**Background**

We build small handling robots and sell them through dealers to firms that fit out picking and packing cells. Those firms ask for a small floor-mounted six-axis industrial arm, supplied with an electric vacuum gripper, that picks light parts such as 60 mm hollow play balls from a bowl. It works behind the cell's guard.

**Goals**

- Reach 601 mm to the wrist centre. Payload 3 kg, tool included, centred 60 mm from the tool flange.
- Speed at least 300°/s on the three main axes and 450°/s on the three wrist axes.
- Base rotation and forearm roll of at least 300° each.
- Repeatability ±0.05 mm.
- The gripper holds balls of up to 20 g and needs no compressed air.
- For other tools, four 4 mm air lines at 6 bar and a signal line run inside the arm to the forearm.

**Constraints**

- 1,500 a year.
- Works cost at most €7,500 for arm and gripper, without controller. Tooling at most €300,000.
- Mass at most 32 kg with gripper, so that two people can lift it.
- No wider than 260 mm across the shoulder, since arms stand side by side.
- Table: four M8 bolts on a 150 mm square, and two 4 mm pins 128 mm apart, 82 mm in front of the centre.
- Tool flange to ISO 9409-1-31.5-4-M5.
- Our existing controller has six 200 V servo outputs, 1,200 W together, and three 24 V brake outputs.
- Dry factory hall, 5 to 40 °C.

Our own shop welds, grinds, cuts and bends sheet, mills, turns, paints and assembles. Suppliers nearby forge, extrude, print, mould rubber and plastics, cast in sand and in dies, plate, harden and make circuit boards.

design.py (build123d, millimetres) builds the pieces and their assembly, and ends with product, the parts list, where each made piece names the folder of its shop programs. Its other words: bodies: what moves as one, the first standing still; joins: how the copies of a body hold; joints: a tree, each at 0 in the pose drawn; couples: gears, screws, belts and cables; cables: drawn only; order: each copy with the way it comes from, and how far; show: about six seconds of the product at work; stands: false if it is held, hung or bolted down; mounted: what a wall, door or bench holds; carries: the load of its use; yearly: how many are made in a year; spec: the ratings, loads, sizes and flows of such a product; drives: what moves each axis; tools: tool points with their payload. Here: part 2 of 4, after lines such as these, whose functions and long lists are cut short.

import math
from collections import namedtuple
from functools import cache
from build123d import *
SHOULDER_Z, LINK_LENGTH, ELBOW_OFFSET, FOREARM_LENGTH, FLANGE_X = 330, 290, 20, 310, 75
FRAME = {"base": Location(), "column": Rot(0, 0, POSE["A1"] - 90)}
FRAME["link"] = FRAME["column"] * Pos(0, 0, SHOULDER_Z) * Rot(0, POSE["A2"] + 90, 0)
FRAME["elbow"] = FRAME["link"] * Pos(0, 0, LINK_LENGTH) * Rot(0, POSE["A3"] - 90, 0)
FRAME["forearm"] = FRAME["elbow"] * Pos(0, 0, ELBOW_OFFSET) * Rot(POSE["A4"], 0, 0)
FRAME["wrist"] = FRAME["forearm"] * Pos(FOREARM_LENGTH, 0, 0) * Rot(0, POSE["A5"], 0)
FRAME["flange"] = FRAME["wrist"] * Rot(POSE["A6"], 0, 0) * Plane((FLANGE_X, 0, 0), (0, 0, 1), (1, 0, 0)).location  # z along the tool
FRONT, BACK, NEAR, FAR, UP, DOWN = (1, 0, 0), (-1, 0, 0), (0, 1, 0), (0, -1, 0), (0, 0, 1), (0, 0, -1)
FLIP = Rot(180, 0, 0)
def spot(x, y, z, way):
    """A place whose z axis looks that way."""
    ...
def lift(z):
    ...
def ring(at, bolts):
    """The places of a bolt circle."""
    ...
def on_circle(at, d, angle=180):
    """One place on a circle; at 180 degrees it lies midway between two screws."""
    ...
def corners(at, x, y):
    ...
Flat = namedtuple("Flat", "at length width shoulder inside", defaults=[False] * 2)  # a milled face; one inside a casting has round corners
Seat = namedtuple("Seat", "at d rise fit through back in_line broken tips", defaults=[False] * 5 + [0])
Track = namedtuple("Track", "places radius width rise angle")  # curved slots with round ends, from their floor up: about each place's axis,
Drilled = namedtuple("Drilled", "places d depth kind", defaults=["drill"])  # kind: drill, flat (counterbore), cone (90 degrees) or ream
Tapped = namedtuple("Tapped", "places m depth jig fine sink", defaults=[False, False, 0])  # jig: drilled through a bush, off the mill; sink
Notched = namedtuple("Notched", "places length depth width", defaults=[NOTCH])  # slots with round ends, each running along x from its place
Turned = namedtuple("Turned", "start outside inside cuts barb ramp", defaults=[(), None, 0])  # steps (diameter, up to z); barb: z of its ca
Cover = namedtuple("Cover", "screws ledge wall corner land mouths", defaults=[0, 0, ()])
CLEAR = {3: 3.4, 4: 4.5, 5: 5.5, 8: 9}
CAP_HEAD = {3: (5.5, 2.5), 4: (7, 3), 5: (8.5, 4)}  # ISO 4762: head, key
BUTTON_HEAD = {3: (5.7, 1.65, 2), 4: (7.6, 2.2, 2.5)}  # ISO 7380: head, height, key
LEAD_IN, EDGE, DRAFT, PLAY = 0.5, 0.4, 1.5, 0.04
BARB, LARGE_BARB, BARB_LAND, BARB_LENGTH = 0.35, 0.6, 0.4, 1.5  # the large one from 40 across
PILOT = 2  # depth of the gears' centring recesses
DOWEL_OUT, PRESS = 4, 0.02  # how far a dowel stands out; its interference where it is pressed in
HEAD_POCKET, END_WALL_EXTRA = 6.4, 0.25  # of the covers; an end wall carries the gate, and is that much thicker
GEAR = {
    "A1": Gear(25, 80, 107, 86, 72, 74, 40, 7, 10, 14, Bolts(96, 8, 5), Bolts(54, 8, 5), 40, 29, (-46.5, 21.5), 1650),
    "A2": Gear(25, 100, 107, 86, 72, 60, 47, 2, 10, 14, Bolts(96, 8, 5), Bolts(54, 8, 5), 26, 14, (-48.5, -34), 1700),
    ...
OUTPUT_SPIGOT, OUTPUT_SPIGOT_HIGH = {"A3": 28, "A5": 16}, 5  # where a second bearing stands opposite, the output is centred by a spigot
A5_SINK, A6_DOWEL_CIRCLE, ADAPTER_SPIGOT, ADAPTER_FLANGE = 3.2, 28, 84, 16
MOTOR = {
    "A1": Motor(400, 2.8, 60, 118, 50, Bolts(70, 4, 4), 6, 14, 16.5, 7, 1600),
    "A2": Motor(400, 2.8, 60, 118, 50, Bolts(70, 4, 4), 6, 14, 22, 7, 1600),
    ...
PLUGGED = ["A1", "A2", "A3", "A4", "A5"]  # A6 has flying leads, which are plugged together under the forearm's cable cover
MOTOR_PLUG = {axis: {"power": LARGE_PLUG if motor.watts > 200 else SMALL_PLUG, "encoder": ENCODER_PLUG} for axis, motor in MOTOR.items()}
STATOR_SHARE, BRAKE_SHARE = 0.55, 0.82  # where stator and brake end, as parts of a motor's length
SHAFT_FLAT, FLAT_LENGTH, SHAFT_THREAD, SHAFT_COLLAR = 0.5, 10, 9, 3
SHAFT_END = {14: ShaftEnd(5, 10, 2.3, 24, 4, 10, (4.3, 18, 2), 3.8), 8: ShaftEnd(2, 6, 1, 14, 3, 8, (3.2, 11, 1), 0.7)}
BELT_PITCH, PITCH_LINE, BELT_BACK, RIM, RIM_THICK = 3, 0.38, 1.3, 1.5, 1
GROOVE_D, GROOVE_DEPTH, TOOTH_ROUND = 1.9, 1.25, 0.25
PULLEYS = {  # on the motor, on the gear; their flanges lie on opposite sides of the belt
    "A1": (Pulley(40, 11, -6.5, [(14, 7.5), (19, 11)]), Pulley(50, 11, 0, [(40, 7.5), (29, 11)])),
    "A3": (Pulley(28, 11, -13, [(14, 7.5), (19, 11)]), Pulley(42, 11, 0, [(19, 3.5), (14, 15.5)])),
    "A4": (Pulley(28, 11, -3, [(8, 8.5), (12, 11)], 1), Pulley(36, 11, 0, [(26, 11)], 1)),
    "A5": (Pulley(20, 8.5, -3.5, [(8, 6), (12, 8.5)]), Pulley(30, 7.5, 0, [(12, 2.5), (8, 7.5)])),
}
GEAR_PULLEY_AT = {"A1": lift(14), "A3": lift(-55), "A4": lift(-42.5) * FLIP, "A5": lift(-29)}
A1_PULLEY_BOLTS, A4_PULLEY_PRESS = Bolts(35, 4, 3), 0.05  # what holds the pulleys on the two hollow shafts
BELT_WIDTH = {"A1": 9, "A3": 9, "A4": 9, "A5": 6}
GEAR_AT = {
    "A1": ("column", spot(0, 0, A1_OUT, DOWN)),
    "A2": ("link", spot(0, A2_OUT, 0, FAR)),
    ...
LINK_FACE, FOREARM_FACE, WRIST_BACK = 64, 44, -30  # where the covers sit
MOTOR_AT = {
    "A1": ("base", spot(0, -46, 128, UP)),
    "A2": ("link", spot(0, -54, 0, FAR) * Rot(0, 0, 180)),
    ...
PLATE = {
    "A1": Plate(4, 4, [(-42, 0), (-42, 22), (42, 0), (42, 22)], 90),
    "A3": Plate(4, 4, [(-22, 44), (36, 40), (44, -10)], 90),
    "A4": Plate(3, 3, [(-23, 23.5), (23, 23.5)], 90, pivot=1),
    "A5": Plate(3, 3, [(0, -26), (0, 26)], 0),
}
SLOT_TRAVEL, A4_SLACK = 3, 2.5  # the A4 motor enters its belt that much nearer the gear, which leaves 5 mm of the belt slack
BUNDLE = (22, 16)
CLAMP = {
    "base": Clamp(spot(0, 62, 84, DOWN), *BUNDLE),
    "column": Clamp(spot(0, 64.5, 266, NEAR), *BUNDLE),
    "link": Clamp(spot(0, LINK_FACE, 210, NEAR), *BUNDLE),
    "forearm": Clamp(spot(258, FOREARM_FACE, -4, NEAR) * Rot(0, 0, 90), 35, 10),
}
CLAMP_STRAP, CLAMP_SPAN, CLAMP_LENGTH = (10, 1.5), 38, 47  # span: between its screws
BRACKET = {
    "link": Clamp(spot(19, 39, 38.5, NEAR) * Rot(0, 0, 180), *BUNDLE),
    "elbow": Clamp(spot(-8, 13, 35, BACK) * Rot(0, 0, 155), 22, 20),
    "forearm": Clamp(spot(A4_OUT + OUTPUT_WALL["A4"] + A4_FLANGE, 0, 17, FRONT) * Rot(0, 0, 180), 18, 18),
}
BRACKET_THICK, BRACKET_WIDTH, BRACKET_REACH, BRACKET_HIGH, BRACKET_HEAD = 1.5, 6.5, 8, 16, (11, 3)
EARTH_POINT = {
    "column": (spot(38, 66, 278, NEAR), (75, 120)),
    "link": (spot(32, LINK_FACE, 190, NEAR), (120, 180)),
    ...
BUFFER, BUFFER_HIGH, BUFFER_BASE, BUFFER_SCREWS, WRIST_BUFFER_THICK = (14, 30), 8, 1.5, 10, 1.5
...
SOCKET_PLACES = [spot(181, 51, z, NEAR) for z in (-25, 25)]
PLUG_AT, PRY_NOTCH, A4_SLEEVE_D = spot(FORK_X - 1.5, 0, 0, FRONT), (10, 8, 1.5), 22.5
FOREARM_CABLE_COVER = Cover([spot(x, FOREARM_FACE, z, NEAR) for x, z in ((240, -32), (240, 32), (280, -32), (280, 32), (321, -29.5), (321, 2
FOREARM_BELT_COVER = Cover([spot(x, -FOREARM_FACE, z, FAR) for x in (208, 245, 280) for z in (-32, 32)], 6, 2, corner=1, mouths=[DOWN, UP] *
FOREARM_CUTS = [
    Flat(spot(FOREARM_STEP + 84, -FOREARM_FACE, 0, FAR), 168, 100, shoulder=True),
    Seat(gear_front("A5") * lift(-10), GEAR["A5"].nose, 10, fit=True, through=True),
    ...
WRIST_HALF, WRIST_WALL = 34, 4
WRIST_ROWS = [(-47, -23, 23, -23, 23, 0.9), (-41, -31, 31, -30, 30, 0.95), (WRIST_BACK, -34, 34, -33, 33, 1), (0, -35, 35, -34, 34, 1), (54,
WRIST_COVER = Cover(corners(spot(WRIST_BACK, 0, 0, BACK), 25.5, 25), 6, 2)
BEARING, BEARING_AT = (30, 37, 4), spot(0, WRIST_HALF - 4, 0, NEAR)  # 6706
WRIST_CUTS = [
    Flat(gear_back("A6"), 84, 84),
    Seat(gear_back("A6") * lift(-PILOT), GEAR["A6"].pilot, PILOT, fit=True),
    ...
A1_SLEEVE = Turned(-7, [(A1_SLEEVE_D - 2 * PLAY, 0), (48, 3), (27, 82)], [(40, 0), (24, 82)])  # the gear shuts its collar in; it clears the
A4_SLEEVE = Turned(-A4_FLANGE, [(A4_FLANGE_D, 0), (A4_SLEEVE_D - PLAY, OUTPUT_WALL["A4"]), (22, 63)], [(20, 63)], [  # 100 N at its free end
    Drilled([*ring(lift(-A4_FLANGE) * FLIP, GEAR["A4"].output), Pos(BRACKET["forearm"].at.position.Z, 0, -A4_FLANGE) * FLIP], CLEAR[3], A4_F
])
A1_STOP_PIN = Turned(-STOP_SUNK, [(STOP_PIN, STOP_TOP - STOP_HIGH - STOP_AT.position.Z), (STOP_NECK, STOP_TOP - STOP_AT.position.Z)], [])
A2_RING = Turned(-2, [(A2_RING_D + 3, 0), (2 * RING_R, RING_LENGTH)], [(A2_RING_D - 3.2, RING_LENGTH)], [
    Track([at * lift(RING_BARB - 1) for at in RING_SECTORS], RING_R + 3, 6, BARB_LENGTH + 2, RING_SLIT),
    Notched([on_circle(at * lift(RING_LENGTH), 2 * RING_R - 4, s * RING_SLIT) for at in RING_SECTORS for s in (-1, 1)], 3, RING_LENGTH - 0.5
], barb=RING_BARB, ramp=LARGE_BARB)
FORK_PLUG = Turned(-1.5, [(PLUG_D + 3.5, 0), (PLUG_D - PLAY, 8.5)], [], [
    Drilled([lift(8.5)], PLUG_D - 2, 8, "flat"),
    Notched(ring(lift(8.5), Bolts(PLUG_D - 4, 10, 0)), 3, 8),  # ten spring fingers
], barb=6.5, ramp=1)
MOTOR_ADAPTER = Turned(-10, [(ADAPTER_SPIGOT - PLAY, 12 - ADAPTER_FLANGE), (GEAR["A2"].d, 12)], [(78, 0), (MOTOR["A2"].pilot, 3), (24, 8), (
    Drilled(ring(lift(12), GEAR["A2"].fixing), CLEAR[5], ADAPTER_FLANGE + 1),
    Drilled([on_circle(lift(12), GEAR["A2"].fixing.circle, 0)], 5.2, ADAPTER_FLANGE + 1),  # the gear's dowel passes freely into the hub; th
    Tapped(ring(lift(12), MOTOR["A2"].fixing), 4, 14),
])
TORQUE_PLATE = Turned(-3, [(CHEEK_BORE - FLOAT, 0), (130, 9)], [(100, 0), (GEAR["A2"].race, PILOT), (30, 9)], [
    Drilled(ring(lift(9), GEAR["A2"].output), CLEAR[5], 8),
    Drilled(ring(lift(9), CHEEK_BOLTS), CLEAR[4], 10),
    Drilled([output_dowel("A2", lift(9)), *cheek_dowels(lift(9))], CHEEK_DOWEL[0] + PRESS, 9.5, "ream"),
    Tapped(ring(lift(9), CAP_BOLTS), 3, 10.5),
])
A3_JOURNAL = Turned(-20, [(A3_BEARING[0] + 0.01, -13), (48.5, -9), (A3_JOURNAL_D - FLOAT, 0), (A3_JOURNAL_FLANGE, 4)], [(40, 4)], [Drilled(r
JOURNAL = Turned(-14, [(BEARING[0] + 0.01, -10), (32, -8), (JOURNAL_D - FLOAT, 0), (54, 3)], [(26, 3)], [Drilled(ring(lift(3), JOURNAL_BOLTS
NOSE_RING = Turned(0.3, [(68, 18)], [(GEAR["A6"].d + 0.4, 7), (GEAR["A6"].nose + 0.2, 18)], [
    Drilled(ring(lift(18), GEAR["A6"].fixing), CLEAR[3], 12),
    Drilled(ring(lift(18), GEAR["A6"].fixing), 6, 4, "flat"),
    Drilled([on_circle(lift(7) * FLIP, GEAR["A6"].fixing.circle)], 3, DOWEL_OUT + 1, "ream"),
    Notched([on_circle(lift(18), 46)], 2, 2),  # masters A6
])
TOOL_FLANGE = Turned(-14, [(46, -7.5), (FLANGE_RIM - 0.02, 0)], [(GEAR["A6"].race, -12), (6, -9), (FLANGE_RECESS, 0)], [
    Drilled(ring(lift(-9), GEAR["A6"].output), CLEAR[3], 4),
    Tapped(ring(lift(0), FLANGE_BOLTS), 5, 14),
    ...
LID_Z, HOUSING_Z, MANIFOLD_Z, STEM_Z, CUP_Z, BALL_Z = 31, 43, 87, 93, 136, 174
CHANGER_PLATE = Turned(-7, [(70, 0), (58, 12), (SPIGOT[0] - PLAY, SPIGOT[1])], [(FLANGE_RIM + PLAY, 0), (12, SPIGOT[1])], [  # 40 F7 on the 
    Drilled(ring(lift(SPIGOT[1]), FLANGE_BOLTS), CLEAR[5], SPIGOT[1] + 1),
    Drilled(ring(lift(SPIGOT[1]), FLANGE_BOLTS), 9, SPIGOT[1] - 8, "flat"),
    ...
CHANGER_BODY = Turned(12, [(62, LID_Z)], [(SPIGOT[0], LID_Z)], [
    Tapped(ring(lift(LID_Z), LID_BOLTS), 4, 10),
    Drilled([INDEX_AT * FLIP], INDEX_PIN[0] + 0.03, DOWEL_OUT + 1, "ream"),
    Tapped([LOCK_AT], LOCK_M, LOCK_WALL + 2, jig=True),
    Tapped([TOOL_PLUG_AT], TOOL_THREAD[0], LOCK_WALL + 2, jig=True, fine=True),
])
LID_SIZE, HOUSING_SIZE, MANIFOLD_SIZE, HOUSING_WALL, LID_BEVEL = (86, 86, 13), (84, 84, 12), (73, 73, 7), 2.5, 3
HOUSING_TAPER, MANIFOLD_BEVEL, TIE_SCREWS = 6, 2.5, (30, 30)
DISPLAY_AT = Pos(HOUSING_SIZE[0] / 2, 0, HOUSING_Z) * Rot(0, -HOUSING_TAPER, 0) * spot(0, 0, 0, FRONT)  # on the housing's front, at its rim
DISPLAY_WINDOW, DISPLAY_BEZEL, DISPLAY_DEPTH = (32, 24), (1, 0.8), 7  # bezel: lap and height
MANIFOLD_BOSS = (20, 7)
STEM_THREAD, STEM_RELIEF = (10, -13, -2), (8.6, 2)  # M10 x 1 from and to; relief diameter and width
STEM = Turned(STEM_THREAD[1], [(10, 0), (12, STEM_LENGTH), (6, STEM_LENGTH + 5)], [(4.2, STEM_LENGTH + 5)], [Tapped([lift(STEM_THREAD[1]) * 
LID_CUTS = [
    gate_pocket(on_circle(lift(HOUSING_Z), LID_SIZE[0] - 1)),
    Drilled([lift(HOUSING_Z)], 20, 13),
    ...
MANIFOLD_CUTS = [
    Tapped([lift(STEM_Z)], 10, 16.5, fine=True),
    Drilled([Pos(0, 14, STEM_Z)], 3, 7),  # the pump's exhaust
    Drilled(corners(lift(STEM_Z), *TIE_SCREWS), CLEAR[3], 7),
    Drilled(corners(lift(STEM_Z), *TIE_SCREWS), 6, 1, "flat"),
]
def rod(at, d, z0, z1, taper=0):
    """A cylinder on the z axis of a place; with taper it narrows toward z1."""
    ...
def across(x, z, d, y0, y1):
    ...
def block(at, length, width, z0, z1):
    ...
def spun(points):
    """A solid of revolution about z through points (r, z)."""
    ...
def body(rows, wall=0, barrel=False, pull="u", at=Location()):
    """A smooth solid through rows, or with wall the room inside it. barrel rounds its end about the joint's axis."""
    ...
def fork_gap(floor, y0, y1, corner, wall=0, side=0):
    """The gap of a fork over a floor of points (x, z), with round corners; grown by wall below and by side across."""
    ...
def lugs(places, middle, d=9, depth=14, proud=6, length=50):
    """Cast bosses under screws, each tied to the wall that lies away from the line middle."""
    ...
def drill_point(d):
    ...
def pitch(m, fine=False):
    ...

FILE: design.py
def tap_drill(cut):
    """Diameter and depth of the hole under a thread."""
    return round(cut.m - pitch(cut.m, cut.fine), 1), cut.depth + 3 * pitch(cut.m, cut.fine)


def cutters(cut):
    """What one machined feature takes away."""
    if isinstance(cut, Flat):
        pocket = block(Location(), cut.length, cut.width, 0, 45)
        return [(pocket.fillet(10, pocket.edges().filter_by(Axis.Z)) if cut.inside else pocket).moved(cut.at)]
    if isinstance(cut, Seat):
        r, lead = cut.d / 2, LEAD_IN * (cut.fit or cut.broken)
        mouth = [(r, cut.rise - lead), (r + lead + 0.2, cut.rise + 0.2), (0, cut.rise + 0.2)] if lead else [(r, cut.rise), (0, cut.rise)]
        return [spun([(0, 0), (r, 0), *mouth]).moved(cut.at)]
    if isinstance(cut, Track):
        with BuildPart() as track:
            with BuildSketch():
                SlotArc(Edge.make_circle(cut.radius, start_angle=0, end_angle=2 * cut.angle), cut.width, rotation=-cut.angle)
            extrude(amount=cut.rise)
        hole = track.part
    elif isinstance(cut, Notched):
        with BuildPart() as notch:
            with BuildSketch(Plane(Pos(cut.length / 2, 0, 0))):
                SlotCenterToCenter(cut.length, cut.width)
            extrude(amount=-cut.depth)
        hole = notch.part
    elif isinstance(cut, Tapped):
        (d, depth), mouth = tap_drill(cut), 2 * cut.jig
        rim = [(cut.sink / 2 + mouth, mouth), (cut.m / 2, (cut.m - cut.sink) / 2)] if cut.sink else [(cut.m / 2, mouth)]
        hole = spun([(0, mouth), *rim, (cut.m / 2, -cut.depth), (d / 2, -cut.depth), (d / 2, -depth), (0, -depth - drill_point(d))])
    elif cut.kind == "cone":
        hole = spun([(0, 0), (cut.d / 2, 0), (0, -cut.depth)])
    elif cut.kind == "ream":
        d = round(cut.d - 0.2, 1)
        hole = spun([(0, 0), (cut.d / 2, 0), (cut.d / 2, -cut.depth), (d / 2, -cut.depth), (d / 2, -cut.depth - 1), (0, -cut.depth - 1 - drill_point(d))])
    else:
        hole = spun([(0, 0), (cut.d / 2, 0), (cut.d / 2, -cut.depth), (0, -cut.depth - drill_point(cut.d) * (cut.kind == "drill"))])
    return [hole.moved(at) for at in cut.places]


def machined(blank, hollows, cuts):
    with BuildPart() as part:
        add(blank)
        for hollow in hollows:
            add(hollow, mode=Mode.SUBTRACT)
        for cut in cuts:
            add(cutters(cut), mode=Mode.SUBTRACT)
    return part.part


def less(solid, *others):
    for other in others:
        solid = solid.cut(*other) if isinstance(other, list) else solid.cut(other)
        solid = Compound(solid.solids())
    return solid


# ================================================================ castings: skin, hollows, piece
def buffer_seats(axis):
    """The cast pads under a fork's buffers, the pockets over them, and the wall round both."""
    length, width, depth = BUFFER_BACKING
    return [[block(at, *size) for at in BUFFER_AT[axis]] for size in ((*BUFFER_SEAT, -3 * depth, 0), (*BUFFER_SEAT, 0, 2 * BUFFER_HIGH), (length, width, -depth, 2 * BUFFER_HIGH))]


@cache
def base_skin():
    half, lean = FOOT / 2, FOOT / 2 * math.tan(math.radians(1.2))
    with BuildPart() as skin:
        with BuildSketch(Plane.XY.offset(-PRINT)) as foot:
            Polygon((0, -half), (half, lean - half), (half, half - lean), (0, half), (-half, half - lean), (-half, lean - half), align=None)
            fillet([v for v in foot.vertices() if abs(v.X) > 1], FOOT_CORNER)
        extrude(amount=PRINT + FOOT_HIGH + 1)
        with BuildSketch(Plane.XZ):
            Polygon((0, FOOT_HIGH), (2 * half, FOOT_HIGH - 2 * lean), (0, 3 * FOOT_HIGH), (-2 * half, FOOT_HIGH - 2 * lean), align=None)
        extrude(amount=FOOT, both=True, mode=Mode.SUBTRACT)
        add(rod(Rot(0, 0, 90), 2 * DRUM_R, 0, BASE_TOP + PRINT))
        add(body(BOX_ROWS, at=ALONG_Y))
        add(body(BELLY_ROWS, at=ALONG_Y))
    return skin.part


@cache
def base_hollows():
    with BuildPart() as room:
        add(rod(Rot(0, 0, 90), 2 * (DRUM_R - BASE_WALL), -PRINT - 1, BASE_TOP - DECK))
        add(rod(output_heads("A1"), 104, -30, 1.5), mode=Mode.SUBTRACT)
        fillet(room.edges().filter_by(GeomType.CIRCLE).filter_by_position(Axis.Z, 100, BASE_TOP), 4)
        add(body(BOX_ROWS, BASE_WALL, at=ALONG_Y))
        add(body(BELLY_ROWS, BASE_WALL, at=ALONG_Y))
        add(lugs(corners(BOTTOM_AT, *BOTTOM_SCREWS), [(0, 0, 0)] * 2, proud=20), mode=Mode.SUBTRACT)
        add(block(CLAMP["base"].at, 2 * DRUM_R, CLAMP_STRAP[0], -12, 0), mode=Mode.SUBTRACT)  # cross rib
        add(lugs([STOP_AT], [(0, 0, 0)] * 2, STOP_BOSS, STOP_SUNK + 7, 0), mode=Mode.SUBTRACT)
        add(lugs(ears("A1"), [(0, -90, 0), (0, 0, 0)], 11, 42, 1.5), mode=Mode.SUBTRACT)
        add(lugs(corners(PANEL_AT, *PANEL_SCREWS), [PANEL_AT.position] * 2, 10, 16), mode=Mode.SUBTRACT)
    return [room.part]


def make_base():
    with BuildPart() as base:
        add(machined(base_skin(), base_hollows(), BASE_CUTS))
        fillet([edge for edge in base.edges().filter_by(Axis.Z) if abs(math.hypot(edge.center().X, edge.center().Y) - RELIEF_D / 2) < 0.01], FOOT_TIP)
    return base.part


@cache
def column_skin():
    with BuildPart() as skin:
        add(body(COLUMN_ROWS, barrel=True))
        add(across(0, SHOULDER_Z, 2 * CHEEK_R, CHEEK_FACE - PRINT, CHEEKS[0]))
        add(rod(spot(0, CHEEKS[0], SHOULDER_Z, NEAR), 2 * CHEEK_R, 0, 10, taper=45))
        with BuildSketch(Plane(PAD_AT * lift(1.5))):
            SlotOverall(*PAD_SIZE)
        extrude(amount=-10, taper=-15)
    return skin.part


@cache
def column_hollows():
    web, (pads, pockets, backing) = gear_back("A1"), buffer_seats("A2")
    room = less(
        body(COLUMN_ROWS, COLUMN_WALL, barrel=True),
        fork_gap(SADDLE, *CHEEKS, 10, COLUMN_WALL, 7.5),
        body(SCOOP_ROWS, -COLUMN_WALL, at=SCOOP_AT),
        across(0, SHOULDER_Z, 2 * CHEEK_R - 4, -120, CHEEKS[0]),
        rod(web, 200, -10, -2),
        rod(web, 112, -17, 2),
        block(STOP_LUG_AT * Pos(STOP_R + 12, 0, 0), 40, STOP_LUG, SKIRT_Z - PRINT - 1, 208),  # A1 stop lug
        backing,
        rod(EARTH_POINT["column"][0], 10, -10, 0),
        [block(PAD_AT, 32, 14, -14, 0), block(CLAMP["column"].at, CLAMP_LENGTH, CLAMP_STRAP[0], -9, 0)],
        [block(spot(x, COLUMN_FACE, COLUMN_STEP, NEAR), 46, 36, -4, 30) for x in (-47, 47)],  # lips of the cable window
        lugs(COLUMN_COVER.screws, [(0, 0, SHOULDER_Z)] * 2, depth=20),
    )
    groove = across(0, SHOULDER_Z, 2 * CHEEK_R - 18, CHEEK_FACE + 15, CHEEKS[0] - 8)
    return [less(fork_gap(SADDLE, *CHEEKS, 10), pads), body(SCOOP_ROWS, at=SCOOP_AT), *pockets, room, groove]


def make_column():
    return machined(column_skin(), column_hollows(), COLUMN_CUTS)


def gauge_ear():
    """It reaches into the fork's gap, whose core forms its inner face."""
    at, (tip, root, length), thick = GAUGES["link"][1], GAUGE_EAR, 14
    with BuildPart() as ear:
        with BuildSketch(Plane(at * lift(1))) as outline:
            Polygon((-length, -root / 2), (tip / 2, 1 - tip / 2), (tip / 2, tip / 2 - 1), (-length, root / 2), align=None)
            fillet(outline.vertices().group_by(Axis.X)[-1], tip / 2)
        extrude(amount=-thick - 2)
        add(wedge(at * spot(0, 0, -thick / 2, FRONT), thick, 2 * root, -length, tip), mode=Mode.INTERSECT)
    return ear.part


def dish(wall=0):
    """The ball that hollows the front of the link arm, grown by wall."""
    return Solid.make_sphere(DISH_R + wall).moved(Pos((DISH_AT * lift(DISH_R)).position))


@cache
def link_arm_skin():
    with BuildPart() as skin:
        add(body(LINK_ROWS, barrel=True))
        add(across(0, 0, 2 * HUB_R, HUB_SIDES[0] - PRINT, HUB_SIDES[1] + PRINT))
        add(gauge_ear())
        add(dish(), mode=Mode.SUBTRACT)
    return skin.part


@cache
def link_arm_hollows():
    middle, (pads, pockets, backing) = [(0, 0, 150), (0, 0, LINK_LENGTH)], buffer_seats("A3")
    room = less(
        body(LINK_ROWS, LINK_WALL, barrel=True).fuse(across(0, 0, 2 * HUB_R - 12, -40, 46)),
        [across(0, 0, 2 * HUB_R - 4, -70, HUB_SIDES[0] + 12), across(0, 0, 2 * HUB_R - 4, HUB_SIDES[1] - 7, 70)],
        fork_gap(CROTCH, -PRONG, PRONG, 14, LINK_WALL, 10.5),
        dish(LINK_WALL),
        lugs(LINK_CABLE_COVER.screws + LINK_BELT_COVER.screws, middle),
        lugs(ears("A3"), middle, 11, 16),
        [block(CLAMP["link"].at, CLAMP_LENGTH, CLAMP_STRAP[0], -14, 6), rod(EARTH_POINT["link"][0], 10, -10, 6)],
        lugs([BRACKET["link"].at], [(0, 0, 0), (0, 0, LINK_LENGTH)], 9, 12, 0),
        backing,
    )
    return [less(fork_gap(CROTCH, -PRONG, PRONG, 14), pads), *pockets, room]


def make_link_arm():
    return machined(link_arm_skin(), link_arm_hollows(), LINK_CUTS)


@cache
def elbow_housing_skin():
    return body(ELBOW_ROWS, pull="v", at=ALONG_X)


@cache
def elbow_housing_hollows():
    return [less(
        body(ELBOW_ROWS, ELBOW_WALL, pull="v", at=ALONG_X),
        rod(gear_back("A4"), 150, -10, 40),
        rod(output_heads("A3"), 78, -20, 1.5),
        [rod(GAUGES["elbow"][0], 12, -6.5, 0), rod(A3_BEARING_AT, A3_BEARING[1] + 10, -2.5, 12)],
        lugs([EARTH_POINT["elbow"][0]], [(0, 0, ELBOW_OFFSET)] * 2, 9, 12, 0),
        lugs([BRACKET["elbow"].at], [(0, -40, 0), (0, 40, 0)], 9, 12, 0),
        lugs(ELBOW_COVER.screws, [(0, -20, 4), (0, 20, 4)], depth=13),
        lugs(ears("A4")[:1], [(0, 0, -52)] * 2, 8, 13, 1.5, length=19),
        lugs([LUG_KNEE, ears("A4")[1]], [(0, 0, -40), (0, 0, 60)], 8, 13, 1.5),
        rod(WINDOW_AT, PLUG_D + 11, -PLUG_WALL, 6),
        rod(TENSIONER_AT, TENSIONER_BOSS[0] + 2, -TENSIONER_BOSS[1], 6),
    )]


def make_elbow_housing():
    return machined(elbow_housing_skin(), elbow_housing_hollows(), ELBOW_CUTS)


@cache
def forearm_skin():
    with BuildPart() as skin:
        add(body(FOREARM_ROWS, barrel=True, pull="v", at=ALONG_X))
        with BuildSketch(Plane(AIR_AT * lift(1.5))):
            RectangleRounded(*AIR_SIZE)
        extrude(amount=-14, taper=-3)
        add([rod(at, 19.5, -24, 1.5, taper=2) for at in SOCKET_PLACES])
    return skin.part


@cache
def forearm_hollows():
    lie = Rot(0, 90, 0)
    room = less(
        body(FOREARM_ROWS, FOREARM_WALL, barrel=True, pull="v", at=ALONG_X),
        fork_gap(FORK, -WRIST_GAP, WRIST_GAP, 3, 7, 13).moved(lie),
        rod(output_heads("A4"), 150, -40, 1.5),
        block(AIR_AT, *AIR_SIZE[:2], -10, 0),
        lugs(FOREARM_CABLE_COVER.screws[:2] + FOREARM_BELT_COVER.screws[:4] + ears("A5"), [(150, 0, 0), (FOREARM_LENGTH, 0, 0)], depth=13),
    )
    pry_notch = block(on_circle(PLUG_AT, PLUG_D + 4), *PRY_NOTCH[:2], -PRY_NOTCH[2], 4)  # lets a blade under the fork plug's head
    return [fork_gap(FORK, -WRIST_GAP, WRIST_GAP, 3).moved(lie), pry_notch, room]


def make_forearm():
    return machined(forearm_skin(), forearm_hollows(), FOREARM_CUTS)


@cache
def wrist_body_skin():
    return body(WRIST_ROWS, pull="v", at=ALONG_X)


@cache
def wrist_body_hollows():
    return [less(
        body(WRIST_ROWS, WRIST_WALL, pull="v", at=ALONG_X),
        rod(MOTOR_AT["A6"][1], 120, -1.5, 30),
        [rod(output_heads("A5"), 54, -12, 1.5), rod(BEARING_AT, 46, -2, 9)],
        lugs([*WRIST_COVER.screws, EARTH_POINT["wrist"][0]], [(0, 0, 0)] * 2, 8, 13),
    )]


def make_wrist_body():
    return machined(wrist_body_skin(), wrist_body_hollows(), WRIST_CUTS)


# ================================================================ moulded covers, cut from the skins
def wedge(at, length, width, z0, z1):
    """A block with draft, of that size where z is 0."""
    grown = -2 * z0 * math.tan(math.radians(DRAFT))
    with BuildPart() as part:
        with BuildSketch(Plane(at * lift(z0))):
            Rectangle(length + grown, width + grown)
        extrude(amount=z1 - z0, taper=DRAFT)
    return part.part


def open_pocket(at, way):
    """The pocket of a screw's head, run out that way through the side wall, so that no thin skin is left beside it."""
    with BuildPart() as pocket:
        with BuildSketch(Plane(at.position, way, at.z_axis.direction)):
            with Locations((HEAD_POCKET, 0)):
                SlotCenterToCenter(2 * HEAD_POCKET, HEAD_POCKET)
        extrude(amount=20, taper=-DRAFT)
    return pocket.part


def with_bosses(outer, inner, cover):
    """A cover's outside with the seats of its screw heads, and its inside with bosses and holes."""
    pockets = [open_pocket(at * lift(cover.ledge), way) for at, way in zip(cover.screws, cover.mouths)]
    outer = less(outer, pockets or [rod(at, HEAD_POCKET, cover.ledge, 40, taper=-DRAFT) for at in cover.screws])
    boss = spun([(0, 0), (3.7, 0), (4, cover.ledge - 3), (4.9, cover.ledge - 1.6), (5.8, 40), (0, 40)])
    inner = less(inner, [boss.moved(at) for at in cover.screws])
    return outer, [inner, *[rod(at, 3.7, 0, cover.ledge, taper=0.7) for at in cover.screws]]


def cut_from_skin(rows, face, high, cover, **how):
    """The part of a skin that stands on a milled face, flat on top."""
    seam, up = 0.6, face.at.z_axis
    walls = seam + 2 * (cover.wall + END_WALL_EXTRA * face.shoulder)
    outer = body(rows, **how) & wedge(face.at, face.length - seam, face.width - seam, cover.land, high)
    if cover.land:
        with BuildPart() as rimmed:
            add(outer)
            extrude(rimmed.faces().sort_by(up)[0], amount=cover.land)
        outer = rimmed.part
    room = wedge(face.at, face.length - walls, face.width - walls, -1, high - cover.wall)
    inner = body(rows, cover.wall, **how) & room
    if cover.corner:
        edges = inner.edges() - inner.faces().sort_by(up)[0].edges()
        inner = inner.solid().fillet(cover.corner, [edge for edge in edges if room.shell().distance_to(edge @ 0.5) < 0.01])
    return face.at, *with_bosses(outer, inner, cover)


def face_under(cuts, cover):
    """The milled face that a cover's screws stand on."""
    return next(c for c in cuts if isinstance(c, Flat) and abs((c.at.inverse() * cover.screws[0]).position.Z) < 0.01)


@cache
def column_cover_form():
    return cut_from_skin(COLUMN_ROWS, face_under(COLUMN_CUTS, COLUMN_COVER), COLUMN_FLAT - COLUMN_FACE, COLUMN_COVER, barrel=True)


SHOULDER_CAP = Cover(ring(CHEEK_AT * lift(9), CAP_BOLTS), 10, 2.5)


@cache
def shoulder_cap_form():
    domes = []
    for wall in (0, SHOULDER_CAP.wall):
        with BuildPart() as dome:
            with BuildSketch(Plane(CHEEK_AT)):
                Circle(CHEEK_R - wall)
            extrude(amount=CAP_HIGH - wall, taper=3)
            fillet(dome.edges().filter_by(GeomType.CIRCLE).sort_by(Axis.Y)[0], CAP_EDGE - wall)
        domes.append(dome.part)
    return CHEEK_AT, *with_bosses(*domes, SHOULDER_CAP)


@cache
def link_cable_cover_form():
    return cut_from_skin(LINK_ROWS, face_under(LINK_CUTS, LINK_CABLE_COVER), LINK_FLAT[1] - LINK_FACE, LINK_CABLE_COVER, barrel=True)


@cache
def link_belt_cover_form():
    return cut_from_skin(LINK_ROWS, face_under(LINK_CUTS, LINK_BELT_COVER), LINK_FLAT[0] - LINK_FACE, LINK_BELT_COVER, barrel=True)


@cache
def forearm_cable_cover_form():
    return cut_from_skin(FOREARM_ROWS, face_under(FOREARM_CUTS, FOREARM_CABLE_COVER), FOREARM_FLAT - FOREARM_FACE, FOREARM_CABLE_COVER, barrel=True, pull="v", at=ALONG_X)


@cache
def forearm_belt_cover_form():
    return cut_from_skin(FOREARM_ROWS, face_under(FOREARM_CUTS, FOREARM_BELT_COVER), FOREARM_FLAT - FOREARM_FACE, FOREARM_BELT_COVER, barrel=True, pull="v", at=ALONG_X)


@cache
def elbow_cover_form():
    return cut_from_skin(ELBOW_ROWS, face_under(ELBOW_CUTS, ELBOW_COVER), 17.5, ELBOW_COVER, pull="v", at=ALONG_X)


@cache
def wrist_cover_form():
    return cut_from_skin(WRIST_ROWS, face_under(WRIST_CUTS, WRIST_COVER), 16.5, WRIST_COVER, pull="v", at=ALONG_X)


@cache
def gripper_housing_form():
    cups, high = [], MANIFOLD_Z - HOUSING_Z
    for wall in (0, HOUSING_WALL):
        with BuildPart() as cup:
            with BuildSketch(Plane.XY.offset(HOUSING_Z)):
                RectangleRounded(HOUSING_SIZE[0] - 2 * wall, HOUSING_SIZE[1] - 2 * wall, HOUSING_SIZE[2] - wall)
            extrude(amount=high - wall, taper=HOUSING_TAPER)
            if wall:
                fillet(cup.edges().group_by(Axis.Z)[-1], wall / 2)
        cups.append(cup.part)
    floor = lift(MANIFOLD_Z)
    holes = [rod(at, 3.8, -3, 0, taper=DRAFT) for at in corners(floor, *TIE_SCREWS)] + [rod(floor, 36, -3, 0, taper=DRAFT)]
    window = wedge(Pos(DISPLAY_AT.position), 16, DISPLAY_WINDOW[0], 0, DISPLAY_WINDOW[1]) & cups[0]
    return lift(HOUSING_Z), cups[0], [cups[1], *holes, window]


def moulded(form):
    _, outside, (room, *holes) = form
    with BuildPart() as part:
        add(outside)
        add(room, mode=Mode.SUBTRACT)
        add(holes, mode=Mode.SUBTRACT)
    return part.part


def make_column_cover():
    return moulded(column_cover_form())


def make_shoulder_cap():
    return moulded(shoulder_cap_form())


def make_link_cable_cover():
    return moulded(link_cable_cover_form())


def make_link_belt_cover():
    return moulded(link_belt_cover_form())


def make_forearm_cable_cover():
    return moulded(forearm_cable_cover_form())


def make_forearm_belt_cover():
    return moulded(forearm_belt_cover_form())


def make_elbow_cover():
    return moulded(elbow_cover_form())


def make_wrist_cover():
    return moulded(wrist_cover_form())


def make_gripper_housing():
    return moulded(gripper_housing_form())


# ================================================================ turned pieces
def stepped(start, steps, way):
    """Points (r, z) along stepped diameters with their edges chamfered; way is 1 outside and -1 in a bore."""
    points, z0 = [], start
    for i, (d, z1) in enumerate(steps):
        r = d / 2
        before = i == 0 or way * (d - steps[i - 1][0]) > 2 * EDGE
        after = i == len(steps) - 1 or way * (d - steps[i + 1][0]) > 2 * EDGE
        points += [(r - way * EDGE, z0), (r, z0 + EDGE)] if before else [(r, z0)]
        points += [(r, z1 - EDGE), (r - way * EDGE, z1)] if after else [(r, z1)]
        z0 = z1
    return points


def outside_of(sizes):
    """The outer profile of a turned piece, with its barb."""
    points, z = stepped(sizes.start, sizes.outside, 1), sizes.barb
    if z is None:
        return points
    r = next(d for d, end in sizes.outside if end > z) / 2
    crest = r + (LARGE_BARB if round(r) >= 20 else BARB)
    return sorted([*points, (r, z - sizes.ramp), (crest, z), (crest, z + BARB_LAND), (r, z + BARB_LENGTH)], key=lambda point: point[1])


def turned(sizes):
    bore = stepped(sizes.start, sizes.inside, -1) or [(0, sizes.start), (0, sizes.outside[-1][1])]
    return machined(spun(outside_of(sizes) + bore[::-1]), [], sizes.cuts)


def make_a1_stop_pin():
    return turned(A1_STOP_PIN)


def make_a1_cable_sleeve():
    return turned(A1_SLEEVE)


def make_a4_cable_sleeve():
    return turned(A4_SLEEVE)


def make_a2_cable_ring():
    return turned(A2_RING)


def make_a3_journal():
    return turned(A3_JOURNAL)


def make_fork_plug():
    return turned(FORK_PLUG)


def make_a2_motor_adapter():
    return turned(MOTOR_ADAPTER)


def make_a2_torque_plate():
    return turned(TORQUE_PLATE)


def make_a5_journal():
    return turned(JOURNAL)


def make_nose_ring():
    return turned(NOSE_RING)


def make_tool_flange():
    return turned(TOOL_FLANGE)


def make_changer_plate():
    return turned(CHANGER_PLATE)


def make_changer_body():
    return turned(CHANGER_BODY)


def make_suction_stem():
    with BuildPart() as stem:
        add(turned(STEM))
        with BuildSketch():
            Circle(STEM_THREAD[0])
            Circle(STEM_RELIEF[0] / 2, mode=Mode.SUBTRACT)
        extrude(amount=-STEM_RELIEF[1], mode=Mode.SUBTRACT)
    return stem.part

# ================================================================ pulleys
def tip_radius(sizes):
    return round(sizes.teeth * BELT_PITCH / math.pi / 2 - PITCH_LINE, 2)


def bore_of(sizes):
    return min(d for d, _ in sizes.inside)


def groove_centres(sizes):
    """The centre of the groove that lies on the x axis, and that of the round on the tooth beside it."""
    a, b, apart = tip_radius(sizes) - GROOVE_DEPTH + GROOVE_D / 2, tip_radius(sizes) - TOOTH_ROUND, GROOVE_D / 2 + TOOTH_ROUND
    return Vector(a, 0), Vector(b, 0).rotate(Axis.Z, math.degrees(math.acos((a * a + b * b - apart * apart) / (2 * a * b))))


def pulley_blank(sizes):
    end, rim = sizes.inside[-1][1], [(2 * (tip_radius(sizes) + RIM), sizes.width)]
    if bore_of(sizes) not in SHAFT_END:
        holes = [Drilled(ring(lift(end), A1_PULLEY_BOLTS), CLEAR[A1_PULLEY_BOLTS.m], 4)] if sizes == PULLEYS["A1"][1] else []
        return Turned(0, rim, sizes.inside, holes)
    hub = SHAFT_END[bore_of(sizes)].hub
    return Turned(sizes.start, [(hub, 0)] * (sizes.start < 0) + rim + [(hub, end)] * (end > sizes.width), sizes.inside)


def pulley(sizes):
    r, bore, step = tip_radius(sizes), bore_of(sizes), 360 / sizes.teeth
    groove, corner = groove_centres(sizes)
    flank, tip = groove + (corner - groove).normalized() * GROOVE_D / 2, corner.normalized() * r
    with BuildLine() as tooth:
        RadiusArc((tip.X, -tip.Y), (flank.X, -flank.Y), -TOOTH_ROUND)
        ThreePointArc((flank.X, -flank.Y), (r - GROOVE_DEPTH, 0), flank)
        RadiusArc(flank, tip, -TOOTH_ROUND)
        RadiusArc(tip, Vector(tip.X, -tip.Y).rotate(Axis.Z, step), -r)
    teeth = Face(Wire([edge.rotate(Axis.Z, k * step) for k in range(sizes.teeth) for edge in tooth.edges()]))
    with BuildPart() as part:
        add(turned(pulley_blank(sizes)))
        with BuildSketch(Plane.XY.offset(RIM_THICK)):
            Circle(r + 2 * RIM)
            add(teeth, mode=Mode.SUBTRACT)
        extrude(amount=sizes.width, mode=Mode.SUBTRACT)
        if sizes.lead:
            add(spun([(r - sizes.lead, sizes.width), (r + RIM, sizes.width - sizes.lead - RIM), (r + RIM, sizes.width)]), mode=Mode.SUBTRACT)
        if bore in SHAFT_END:
            with BuildSketch(Plane.XY.offset(sizes.start)):
                Rectangle(bore / 2 + SHAFT_END[bore].keyway, SHAFT_END[bore].key, align=(Align.MIN, Align.CENTER))
            extrude(amount=sizes.inside[-1][1] - sizes.start, mode=Mode.SUBTRACT)
    return part.part


def make_a1_motor_pulley():
    return pulley(PULLEYS["A1"][0])


def make_a1_gear_pulley():
    return pulley(PULLEYS["A1"][1])


def make_a3_motor_pulley():
    return pulley(PULLEYS["A3"][0])


def make_a3_gear_pulley():
    return pulley(PULLEYS["A3"][1])


def make_a4_motor_pulley():
    return pulley(PULLEYS["A4"][0])


def make_a4_gear_pulley():
    return pulley(PULLEYS["A4"][1])


def make_a5_motor_pulley():
    return pulley(PULLEYS["A5"][0])


def make_a5_gear_pulley():
    return pulley(PULLEYS["A5"][1])


# ================================================================ plates
def at_points(points, z=0):
    return [Pos(x, y, z) for x, y in points]


def plate_taps(axis):
    return [Tapped(ring(lift(PLATE[axis].thick), MOTOR[axis].fixing), MOTOR[axis].fixing.m, PLATE[axis].thick + 2, jig=True)]


def motor_plate_blank(axis):
    plate, motor = PLATE[axis], MOTOR[axis]
    ear = CLEAR[plate.m] + 2 * plate.thick - 1
    with BuildPart() as part:
        with BuildSketch():
            RectangleRounded(motor.square, motor.square, motor.square / 8)
            for x, y in plate.ears:
                with Locations((0.75 * x, 0.75 * y)):
                    Rectangle(math.hypot(x, y) / 2, ear - 0.5, rotation=math.degrees(math.atan2(y, x)))
            with Locations(*plate.ears):
                SlotCenterToCenter(SLOT_TRAVEL, ear, rotation=plate.slide)
            for k, place in enumerate(plate.ears):
                with Locations(place):
                    if k == plate.pivot:
                        Circle(CLEAR[plate.m] / 2, mode=Mode.SUBTRACT)
                    else:
                        SlotCenterToCenter(SLOT_TRAVEL, CLEAR[plate.m], rotation=plate.slide, mode=Mode.SUBTRACT)
            Circle(motor.pilot / 2 + 0.15, mode=Mode.SUBTRACT)
        extrude(amount=plate.thick)
    return part.part


def make_a1_motor_plate():
    return machined(motor_plate_blank("A1"), [], plate_taps("A1"))


def make_a3_motor_plate():
    return machined(motor_plate_blank("A3"), [], plate_taps("A3"))


def make_a4_motor_plate():
    return machined(motor_plate_blank("A4"), [], plate_taps("A4"))


def make_a5_motor_plate():
    return machined(motor_plate_blank("A5"), [], plate_taps("A5"))


def make_bottom_plate():
    with BuildPart() as part:
        with BuildSketch():
            Circle(BOTTOM_D / 2)
            with Locations(*corners(Location(), *BOTTOM_SCREWS)):
                Circle(CLEAR[3] / 2, mode=Mode.SUBTRACT)
        extrude(amount=BOTTOM_THICK)
    return part.part


INLET_PLACES = corners(Pos(*INLET_AT, PANEL_THICK), *INLET_SCREWS)
PANEL_TAPS = [
    Tapped([Pos(*BOARD_AT, PANEL_THICK) * Pos(x, -y, 0) for x, y in BOARD_HOLES], 3, 6, jig=True),
    Tapped(at_points([PANEL_EARTH], PANEL_THICK) + INLET_PLACES, 4, 6, jig=True),
    Tapped(at_points(PANEL_AIR, PANEL_THICK), 5, 6, jig=True),
    Tapped(at_points([USER_SOCKET, DATA_SOCKET], PANEL_THICK), 12, 7, jig=True, fine=True),
]


def connector_panel_blank():
    with BuildPart() as part:
        with BuildSketch():
            RectangleRounded(*PANEL_SIZE)
            with Locations(*corners(Location(), *PANEL_SCREWS)):
                Circle(CLEAR[4] / 2, mode=Mode.SUBTRACT)
            with Locations(INLET_AT):
                RectangleRounded(*INLET_CUTOUT, 2, mode=Mode.SUBTRACT)
        extrude(amount=PANEL_THICK)
    return part.part


def make_connector_panel():
    return machined(connector_panel_blank(), [], PANEL_TAPS)


AIR_TAPS = [Tapped(corners(lift(AIR_THICK), *AIR_PORTS), 5, 6, jig=True)]


def air_plate_blank():
    with BuildPart() as part:
        with BuildSketch():
            RectangleRounded(*AIR_SIZE)
            with Locations(*corners(Location(), *AIR_SCREWS)):
                Circle(CLEAR[3] / 2, mode=Mode.SUBTRACT)
        extrude(amount=AIR_THICK)
    return part.part


def make_air_plate():
    return machined(air_plate_blank(), [], AIR_TAPS)


def make_harness_bracket():
    face = BRACKET_REACH - BRACKET_THICK
    with BuildPart() as part:
        with BuildSketch(Plane.XZ) as side:
            Polygon((0, 0), (BRACKET_REACH, 0), (BRACKET_REACH, BRACKET_HIGH), (face, BRACKET_HIGH), (face, BRACKET_THICK), (0, BRACKET_THICK), align=None)
            fillet(side.vertices().sort_by_distance((BRACKET_REACH, 0, 0))[0], 2 * BRACKET_THICK)
            fillet(side.vertices().sort_by_distance((face, BRACKET_THICK, 0))[0], BRACKET_THICK)
        extrude(amount=BRACKET_WIDTH / 2, both=True)
        with BuildSketch():
            Circle(BRACKET_WIDTH / 2)
        extrude(amount=BRACKET_THICK)
        with BuildSketch(Plane.YZ.offset(face)):  # the head keeps the tie on
            with Locations((0, BRACKET_HIGH)):
                Rectangle(*BRACKET_HEAD, align=(Align.CENTER, Align.MAX))
        extrude(amount=BRACKET_THICK)
        Hole(CLEAR[3] / 2)
    return part.part


def make_harness_clamp():
    (width, high), (strap, thick) = BUNDLE, CLAMP_STRAP
    leg, end = width / 2, CLAMP_LENGTH / 2
    with BuildPart() as part:
        with BuildSketch(Plane.XZ) as side:
            Polygon((0, high), (leg, high), (leg, 0), (end, 0), (end, thick), (leg + thick, thick), (leg + thick, high + thick), (0, high + thick), align=None)
            for corner, radius in (((leg, high), thick), ((leg, 0), 2 * thick), ((leg + thick, thick), thick), ((leg + thick, high + thick), 2 * thick)):
                fillet(side.vertices().sort_by_distance(corner)[0], radius)
            mirror(about=Plane.YZ)
        extrude(amount=strap / 2, both=True)
        with GridLocations(CLAMP_SPAN, 0, 2, 1):
            Hole(CLEAR[3] / 2)
    return part.part


def make_gripper_lid():
    with BuildPart() as lid:
        with BuildSketch(Plane.XY.offset(LID_Z)):
            RectangleRounded(*LID_SIZE)
        extrude(amount=HOUSING_Z - LID_Z)
        chamfer(lid.edges().group_by(Axis.Z)[0], LID_BEVEL)
    return machined(lid.part, [], LID_CUTS)


def make_gripper_manifold():
    with BuildPart() as plate:
        with BuildSketch(Plane.XY.offset(MANIFOLD_Z)):
            RectangleRounded(*MANIFOLD_SIZE)
        extrude(amount=STEM_Z - MANIFOLD_Z)
        chamfer(plate.edges().group_by(Axis.Z)[-1], MANIFOLD_BEVEL)
        add(rod(lift(MANIFOLD_Z), MANIFOLD_BOSS[0], -MANIFOLD_BOSS[1], 0))
    return machined(plate.part, [], MANIFOLD_CUTS)


def make_position_board():
    with BuildPart() as board:
        with BuildSketch():
            Rectangle(*BOARD_SIZE)
            with Locations(*BOARD_HOLES):
                Circle(1.6, mode=Mode.SUBTRACT)
        extrude(amount=BOARD_THICK)
    return board.part


# ================================================================ bought drives
def shaft_flat(d, z0, z1):
    return block(Pos(d / 2 - SHAFT_FLAT + 2, 0, 0), 4, d, z0, z1)


def raceway(gear, grown=0):
    """The ring of crossed rollers, square in section."""
    r, z, half = gear.race / 2, -(gear.hub + 4.6) / 2, (gear.hub - 5.6) / 2 * 0.9 + grown
    return spun([(r - half, z), (r, z - half), (r + half, z), (r, z + half)])


def make_output_bearing(axis):
    return raceway(GEAR[axis])


def make_output_seal(axis):
    r = GEAR[axis].race / 2
    return spun([(r, -3), (r + 2.5, -3), (r + 2.5, -4.6), (r + 1.2, -4.6), (r, -3.6)])


def dowel(d, length):
    """ISO 2338, from z = 0 up."""
    return spun([(0, 0), (0.4 * d, 0), (d / 2, 0.1 * d), (d / 2, length - 0.1 * d), (0.4 * d, length), (0, length)])


def shaft_key(d, middle):
    """What stands out of a shaft of a round-ended key."""
    end = SHAFT_END[d]
    with BuildPart() as key:
        with BuildSketch(Plane(spot(d / 2 - 1, 0, middle, FRONT))):
            SlotOverall(end.key_length, end.key - 0.02)
        extrude(amount=1 + 0.4 * end.key)
    return key.part


def cup_mouth(gear):
    return 2 - gear.length - max(gear.tail - PILOT, 0)


def make_circular_spline(axis):
    gear = GEAR[axis]
    cup, race, back, front, floor = gear.size * 1.27 + 0.05, gear.race / 2 + 0.05, -gear.length, gear.flange - gear.length, cup_mouth(gear) - 0.5
    nose, shaft, pilot, rear = (gear.nose - PLAY) / 2, gear.shaft / 2 + 0.03, (gear.pilot - PLAY) / 2, back - gear.tail + 0.2
    tail = [(pilot, back), (pilot, rear), (shaft, rear)] if gear.tail else [(shaft, back)]
    behind = {"A2": ADAPTER_FLANGE + DOWEL_OUT, "A3": -1, "A5": -1}.get(axis, DOWEL_OUT)  # how far the dowel stands out of the flange
    before = DOWEL_OUT if axis in ("A3", "A5", "A6") else -1
    with BuildPart() as part:
        add(spun([(race, -3), (nose, -3), (nose, front), (gear.d / 2, front), (gear.d / 2, back), *tail, (shaft, floor), (cup, floor), (cup, -gear.hub - 0.2), (race, -gear.hub - 0.2)]))
        add(dowel(gear.fixing.m - 0.02, behind + gear.flange + before).moved(on_circle(lift(back - behind), gear.fixing.circle)))
        add([make_output_bearing(axis), make_output_seal(axis)], mode=Mode.SUBTRACT)
        add([rod(at, CLEAR[gear.fixing.m], back, front) for at in ring(Location(), gear.fixing)], mode=Mode.SUBTRACT)
        if not gear.tail:
            add([rod(at, 6, back, back + A5_SINK) for at in ring(Location(), gear.fixing)], mode=Mode.SUBTRACT)
    return part.part


def make_flexspline(axis):
    gear = GEAR[axis]
    cup, race, hole = gear.size * 1.27, (gear.race - PLAY) / 2, gear.shaft / 2 + 0.03 if gear.reach[1] > -gear.hub else 3 * (axis not in PULLEYS)
    boss, hub, mouth = min(cup, race) - 3, -gear.hub, cup_mouth(gear)
    with BuildPart() as part:
        add(spun([(hole, 0), (race - EDGE, 0), (race, -EDGE), (race, hub), (boss, hub), (boss, hub - 0.5), (cup, hub - 0.5),
                  (cup, mouth), (cup - 0.5, mouth), (cup - 0.5, hub - 1), (boss - 2, hub - 1), (boss - 2, hub), (hole, hub)]))
        if axis in OUTPUT_SPIGOT:
            r = OUTPUT_SPIGOT[axis] / 2 - 0.005  # h6
            add(spun([(0, 0), (r, 0), (r, OUTPUT_SPIGOT_HIGH - LEAD_IN), (r - LEAD_IN, OUTPUT_SPIGOT_HIGH), (0, OUTPUT_SPIGOT_HIGH)]))
        add(dowel(gear.output.m - 0.02, DOWEL_OUT + 1).moved(output_dowel(axis, lift(-1))))
        add([raceway(gear, PLAY), *[rod(at, gear.output.m, 1 - gear.hub, 0) for at in ring(Location(), gear.output)]], mode=Mode.SUBTRACT)
    return part.part


def shaft_tip(axis):
    """Where the shaft of a direct drive ends in its gear."""
    return (GEAR_AT[axis][1].inverse() * MOTOR_AT[axis][1]).position.Z + MOTOR[axis].reach


def input_threads(axis):
    """Size and places of the tapped holes in the end of a gear's input shaft."""
    gear = GEAR[axis]
    if axis == "A1":
        return [(A1_PULLEY_BOLTS.m, at) for at in ring(lift(gear.reach[1]), A1_PULLEY_BOLTS)]
    return [] if gear.bore else [(SHAFT_END[bore_of(PULLEYS[axis][1])].m, lift(gear.reach[0]) * FLIP)]


def make_wave_generator(axis):  # the oval cam and its bearing are drawn round
    gear = GEAR[axis]
    (z0, z1), cam = gear.reach, cup_mouth(gear)
    with BuildPart() as part:
        add(rod(Location(), gear.shaft - 0.02, z0, z1))
        add(rod(Location(), gear.size * 2.54 - 1.1, cam, cam + gear.flange - 2))
        if axis not in PULLEYS:
            tip = shaft_tip(axis)
            add(rod(Location(), gear.bore, z0, tip).cut(shaft_flat(gear.bore, tip - FLAT_LENGTH + 1, tip)), mode=Mode.SUBTRACT)
            add(rod(Location(), CLEAR[3], tip, z1), mode=Mode.SUBTRACT)
        elif axis != "A1":  # the pulley's seat, up to its shoulder
            large = PULLEYS[axis][1]
            seat, shoulder = bore_of(large), max((GEAR_PULLEY_AT[axis] * lift(z)).position.Z for z in (0, large.inside[-1][1]))
            add(tube(seat + (A4_PULLEY_PRESS if gear.bore else -0.02), gear.shaft + 1, shoulder - z0).moved(lift(z0)), mode=Mode.SUBTRACT)
            if not gear.bore:
                add(shaft_key(seat, z0 + 0.2 + SHAFT_END[seat].key_length / 2))
        if axis in PULLEYS and gear.bore:
            add(rod(Location(), gear.bore, z0, z1), mode=Mode.SUBTRACT)
        for m, at in input_threads(axis):
            add(rod(at, m, -SHAFT_THREAD, 0), mode=Mode.SUBTRACT)
    return part.part


def motor_case(motor, z0, z1):
    """A length of a motor's square case, its corners fluted for the screws."""
    with BuildPart() as part:
        with BuildSketch(Plane.XY.offset(z0)):
            Rectangle(motor.square, motor.square)
            with Locations(*[at * Pos(5, 0, 0) for at in ring(Location(), motor.fixing)]):
                SlotCenterToCenter(10, 2 * motor.fixing.m + 1.5, mode=Mode.SUBTRACT)
        extrude(amount=z1 - z0)
    return part.part


def motor_joints(motor):
    """Where the stator and the brake end."""
    return -round(motor.length * STATOR_SHARE), -round(motor.length * BRAKE_SHARE)


def socket_face(axis, kind):
    """Where a plug sits on its motor, x along the shaft."""
    motor = MOTOR[axis]
    stator, brake = motor_joints(motor)
    return spot(motor.square / 2 + motor.plug, 0, stator + MOTOR_PLUG[axis][kind].length / 2 if kind == "power" else brake - 5.5, FRONT)


def plug_nose(plug, play=0):
    """One corner is cut off as a key."""
    with BuildPart() as nose:
        with BuildSketch() as outline:
            Rectangle(plug.nose[0] - play, plug.nose[1] - play)
            chamfer(outline.vertices().sort_by_distance((9, 9, 0))[0], 1.5)
        extrude(amount=-plug.nose[2])
    return nose.part


def make_plug(plug):  # pushed into its socket
    with BuildPart() as part:
        with BuildSketch():
            RectangleRounded(plug.length, plug.width, 1)
        extrude(amount=plug.high)
        add(plug_nose(plug, -PRESS))
    return part.part


def make_stator(axis):
    motor, plug = MOTOR[axis], MOTOR_PLUG[axis]["power"]
    end, _ = motor_joints(motor)
    with BuildPart() as part:
        with BuildSketch():
            Rectangle(motor.square, motor.square)
            Circle(motor.fixing.circle / 2 + 3.3, mode=Mode.INTERSECT)
            with Locations(*ring(Location(), motor.fixing)):
                Circle(CLEAR[motor.fixing.m] / 2, mode=Mode.SUBTRACT)
        extrude(amount=-motor.flange)
        add(motor_case(motor, end, -motor.flange))
        add(rod(Location(), motor.pilot - PLAY, 0, 2.5))
        if axis in PLUGGED:  # socket for phases, earth and brake
            add(block(socket_face(axis, "power"), plug.length, plug.width, -motor.plug - 1, 0))
            add(plug_nose(plug).moved(socket_face(axis, "power")), mode=Mode.SUBTRACT)
        add([rod(Location(), motor.square / 2 + 1, end + 5, -8), rod(Location(), motor.shaft + 0.06, end, 3)], mode=Mode.SUBTRACT)
        if axis in PULLEYS:
            add(rod(Location(), motor.shaft + SHAFT_COLLAR + 0.5, -0.1, 3), mode=Mode.SUBTRACT)
    return part.part


def make_brake(axis):
    motor = MOTOR[axis]
    start, end = motor_joints(motor)
    with BuildPart() as part:
        add(motor_case(motor, end, start))
        add([rod(Location(), 0.7 * motor.square + 1, start - 7.2, start - 3.8), rod(Location(), motor.shaft + 1, end, start)], mode=Mode.SUBTRACT)
    return part.part


def make_encoder(axis):
    motor, plug = MOTOR[axis], MOTOR_PLUG[axis]["encoder"]
    _, start = motor_joints(motor)
    with BuildPart() as part:
        add(rod(Location(), 0.8 * motor.square, -motor.length, start))
        fillet(part.edges().sort_by(Axis.Z)[0], 2)
        add(block(socket_face(axis, "encoder"), plug.length, plug.width, -16, 0))  # socket, or outlet of the flying leads
        if axis in PLUGGED:
            add(plug_nose(plug).moved(socket_face(axis, "encoder")), mode=Mode.SUBTRACT)
        add(rod(Location(), 0.6 * motor.square, start - 9, start), mode=Mode.SUBTRACT)
    return part.part


def end_thread(axis):
    return SHAFT_END[MOTOR[axis].shaft].m if axis in PULLEYS else 3


def make_rotor(axis):
    motor = MOTOR[axis]
    stator, brake = motor_joints(motor)
    with BuildPart() as part:
        add(rod(Location(), motor.shaft - 0.02, brake - 6, motor.reach))
        add(rod(Location(), motor.square / 2, stator + 5.1, -8.1))  # magnets
        add(rod(Location(), 0.7 * motor.square, stator - 7, stator - 4))  # brake disc
        add(rod(Location(), motor.square / 2, brake - 5, brake - 4))  # code disc
        if axis in PULLEYS:
            add(rod(Location(), motor.shaft + SHAFT_COLLAR, 0, SHAFT_COLLAR))
            add(shaft_key(motor.shaft, motor.reach - 1 - SHAFT_END[motor.shaft].key_length / 2))
        else:
            add(shaft_flat(motor.shaft, motor.reach - FLAT_LENGTH, motor.reach), mode=Mode.SUBTRACT)
        add(rod(Location(), end_thread(axis), motor.reach - SHAFT_THREAD, motor.reach), mode=Mode.SUBTRACT)
    return part.part


def gear_centre(axis):
    """The gear's axis as seen in the frame of the motor that drives it."""
    at = (FRAME[MOTOR_AT[axis][0]] * MOTOR_AT[axis][1]).inverse() * FRAME[GEAR_AT[axis][0]] * GEAR_AT[axis][1]
    return at.position.X, at.position.Y, math.degrees(math.atan2(at.x_axis.direction.Y, at.x_axis.direction.X))


def belt_length(axis):
    return BELT_PITCH * round(2 * math.hypot(*gear_centre(axis)[:2]) / BELT_PITCH + sum(p.teeth for p in PULLEYS[axis]) / 2)


def make_belt(axis):
    x, y, _ = gear_centre(axis)
    span, (r0, r1) = math.hypot(x, y), map(tip_radius, PULLEYS[axis])
    sin = (r1 - r0) / span
    cos = math.sqrt(1 - sin * sin)
    with BuildPart() as part:
        with BuildSketch(Plane(Rot(0, 0, math.degrees(math.atan2(y, x))))):
            for back, mode in ((BELT_BACK, Mode.ADD), (0, Mode.SUBTRACT)):
                a, b = r0 + back, r1 + back
                with BuildLine():
                    ThreePointArc((-a * sin, a * cos), (-a, 0), (-a * sin, -a * cos))
                    Line((-a * sin, -a * cos), (span - b * sin, -b * cos))
                    ThreePointArc((span - b * sin, -b * cos), (span + b, 0), (span - b * sin, b * cos))
                    Line((span - b * sin, b * cos), (-a * sin, a * cos))
                make_face(mode=mode)
        extrude(amount=BELT_WIDTH[axis] / 2, both=True)
    return part.part


# ================================================================ standard and bought parts
def hex_prism(across_flats, z0, z1):
    with BuildPart() as part:
        with BuildSketch(Plane.XY.offset(z0)):
            RegularPolygon(across_flats / 2, 6, major_radius=False)
        extrude(amount=z1 - z0)
    return part.part


def tube(bore, d, length):
    return spun([(bore / 2, 0), (d / 2, 0), (d / 2, length), (bore / 2, length)])


@cache
def make_screw(standard, m, length):
    shank = [(0, -length), (0.38 * m, -length), (m / 2, 0.12 * m - length), (m / 2, 0)]
    if standard == "ISO4026":
        key, top, head = m / 2, 0, []
    elif standard == "ISO4762":
        (d, key), top = CAP_HEAD[m], m
        head = [(d / 2, 0), (d / 2, 0.9 * m), (0.45 * d, m)]
    else:
        d, top, key = BUTTON_HEAD[m]
        head = [(d / 2, 0), (d / 2, 0.15 * top), (0.45 * d, 0.4 * top), (0.22 * d, top)]
    with BuildPart() as screw:
        add(spun(shank + head + [(0, top)]))
        add(hex_prism(key, top - 0.4 * m, top), mode=Mode.SUBTRACT)
    return screw.part


def make_air_fitting():  # M5 bulkhead, push-in outside and barb inside
    with BuildPart() as part:
        add(spun([(1, -9), (1.3, -9), (1.7, -7), (1.4, -7), (1.4, -4), (2.5, -4), (2.5, 0), (4, 0), (4, 4), (3, 4), (3, 5), (3.8, 5), (3.8, 6), (2, 6), (2, 1), (1, 1)]))
    return part.part


def make_round_socket():  # IEC 61076-2-101, M12
    with BuildPart() as part:
        add(spun([(0, -SOCKET_THREAD), (6, -SOCKET_THREAD), (6, 0), (8, 0), (8, 3), (7, 3), (7, 8), (5.5, 8), (5.5, 2), (4, 2), (4, 7), (0, 7)]))
    return part.part


def make_motor_inlet():  # the lever is drawn open, in one with the housing
    with BuildPart() as part:
        with BuildSketch():
            RectangleRounded(*INLET_FLANGE[:2], 4)
            with Locations(*corners(Location(), *INLET_SCREWS)):
                Circle(CLEAR[4] / 2, mode=Mode.SUBTRACT)
        extrude(amount=INLET_FLANGE[2])
        for length, width, high in (INLET_BODY, INLET_INSERT):
            with BuildSketch():
                RectangleRounded(length, width, 3)
            extrude(amount=high)
        with BuildSketch(Plane.XY.offset(INLET_BODY[2])):
            RectangleRounded(*INLET_CUTOUT, 2)
        extrude(amount=-12, mode=Mode.SUBTRACT)
        with BuildSketch(Plane.YZ.offset(INLET_BODY[0] / 2), Plane.YZ.offset(-INLET_BODY[0] / 2 - LEVER_ARM[1])):
            with Locations((-LEVER_REACH / 2, LEVER_PIVOT)):
                SlotCenterToCenter(LEVER_REACH, LEVER_ARM[0])
        extrude(amount=LEVER_ARM[1])
        add(rod(spot(0, -LEVER_REACH, LEVER_PIVOT, FRONT), LEVER_GRIP, -INLET_BODY[0] / 2, INLET_BODY[0] / 2))
    return part.part


def make_nut(m, across_flats, high):
    with BuildPart() as nut:
        add(hex_prism(across_flats, 0, high))
        Hole(m / 2)
    return nut.part


def make_earth_lug():
    with BuildPart() as lug:
        with BuildSketch():
            Circle(4)
            Rectangle(LUG_LENGTH, 4, align=(Align.MIN, Align.CENTER))
            Circle(2.15, mode=Mode.SUBTRACT)
        extrude(amount=LUG_THICK)
        add(rod(spot(0, 0, 2, FRONT), 3.6, LUG_LENGTH - 5, LUG_LENGTH))
    return lug.part


def make_shaft_seal():  # lip and rim are drawn into shaft and bore
    return spun([(7.3, 0), (12.1, 0), (12.1, 5), (10.6, 5), (10.6, 1.5), (8.8, 1.5), (8.8, 4.6), (7.4, 4.6), (6.7, 3.8), (7.3, 2)])


def make_grease_plug():  # its two ribs are squeezed by an eighth
    return spun([(0, -5), (2.8, -5), (3.4, -3.6), (2.9, -3.4), (2.9, -2.4), (3.4, -1), (2.9, -0.8), (2.9, 0), (0, 0)])


def make_hose_nipple():  # M5, for hose 4 x 2.5
    with BuildPart() as part:
        add([spun([(0, -4), (2.5, -4), (2.5, 0), (1.35, 0), (1.35, 6), (1.7, 6), (1.25, 8), (0, 8)]), hex_prism(7, 0, 3)])
        Hole(0.9)
    return part.part


def make_board_spacer():
    with BuildPart() as part:
        add([hex_prism(5.5, 0, SPACER), rod(Location(), 3, -PANEL_THICK, 0)])
        add(rod(Location(), 3, SPACER - 6, SPACER), mode=Mode.SUBTRACT)
    return part.part


def buffer_layer(z0, z1, holes=0):
    with BuildPart() as part:
        with BuildSketch(Plane.XY.offset(z0)):
            RectangleRounded(*BUFFER, 3)
            if holes:
                with Locations((0, -BUFFER_SCREWS), (0, BUFFER_SCREWS)):
                    Circle(holes / 2, mode=Mode.SUBTRACT)
        extrude(amount=z1 - z0)
    return part.part


def make_buffer():
    return buffer_layer(BUFFER_BASE, BUFFER_HIGH, 6.2)


def make_buffer_base():
    return buffer_layer(0, BUFFER_BASE, CLEAR[3])


def make_gauge():
    bore, shank, head = GAUGE_BORE / 2, GAUGE_M / 2, GAUGE_HEAD / 2
    with BuildPart() as bush:
        add(spun([(bore, -GAUGE_DEPTH), (shank, -GAUGE_DEPTH), (shank, shank - head), (head, 0), (head, GAUGE_PROUD), (bore, GAUGE_PROUD)]))
        add(block(lift(GAUGE_PROUD), GAUGE_HEAD + 1, 0.8, -0.8, 0), mode=Mode.SUBTRACT)  # driver slot
    return bush.part
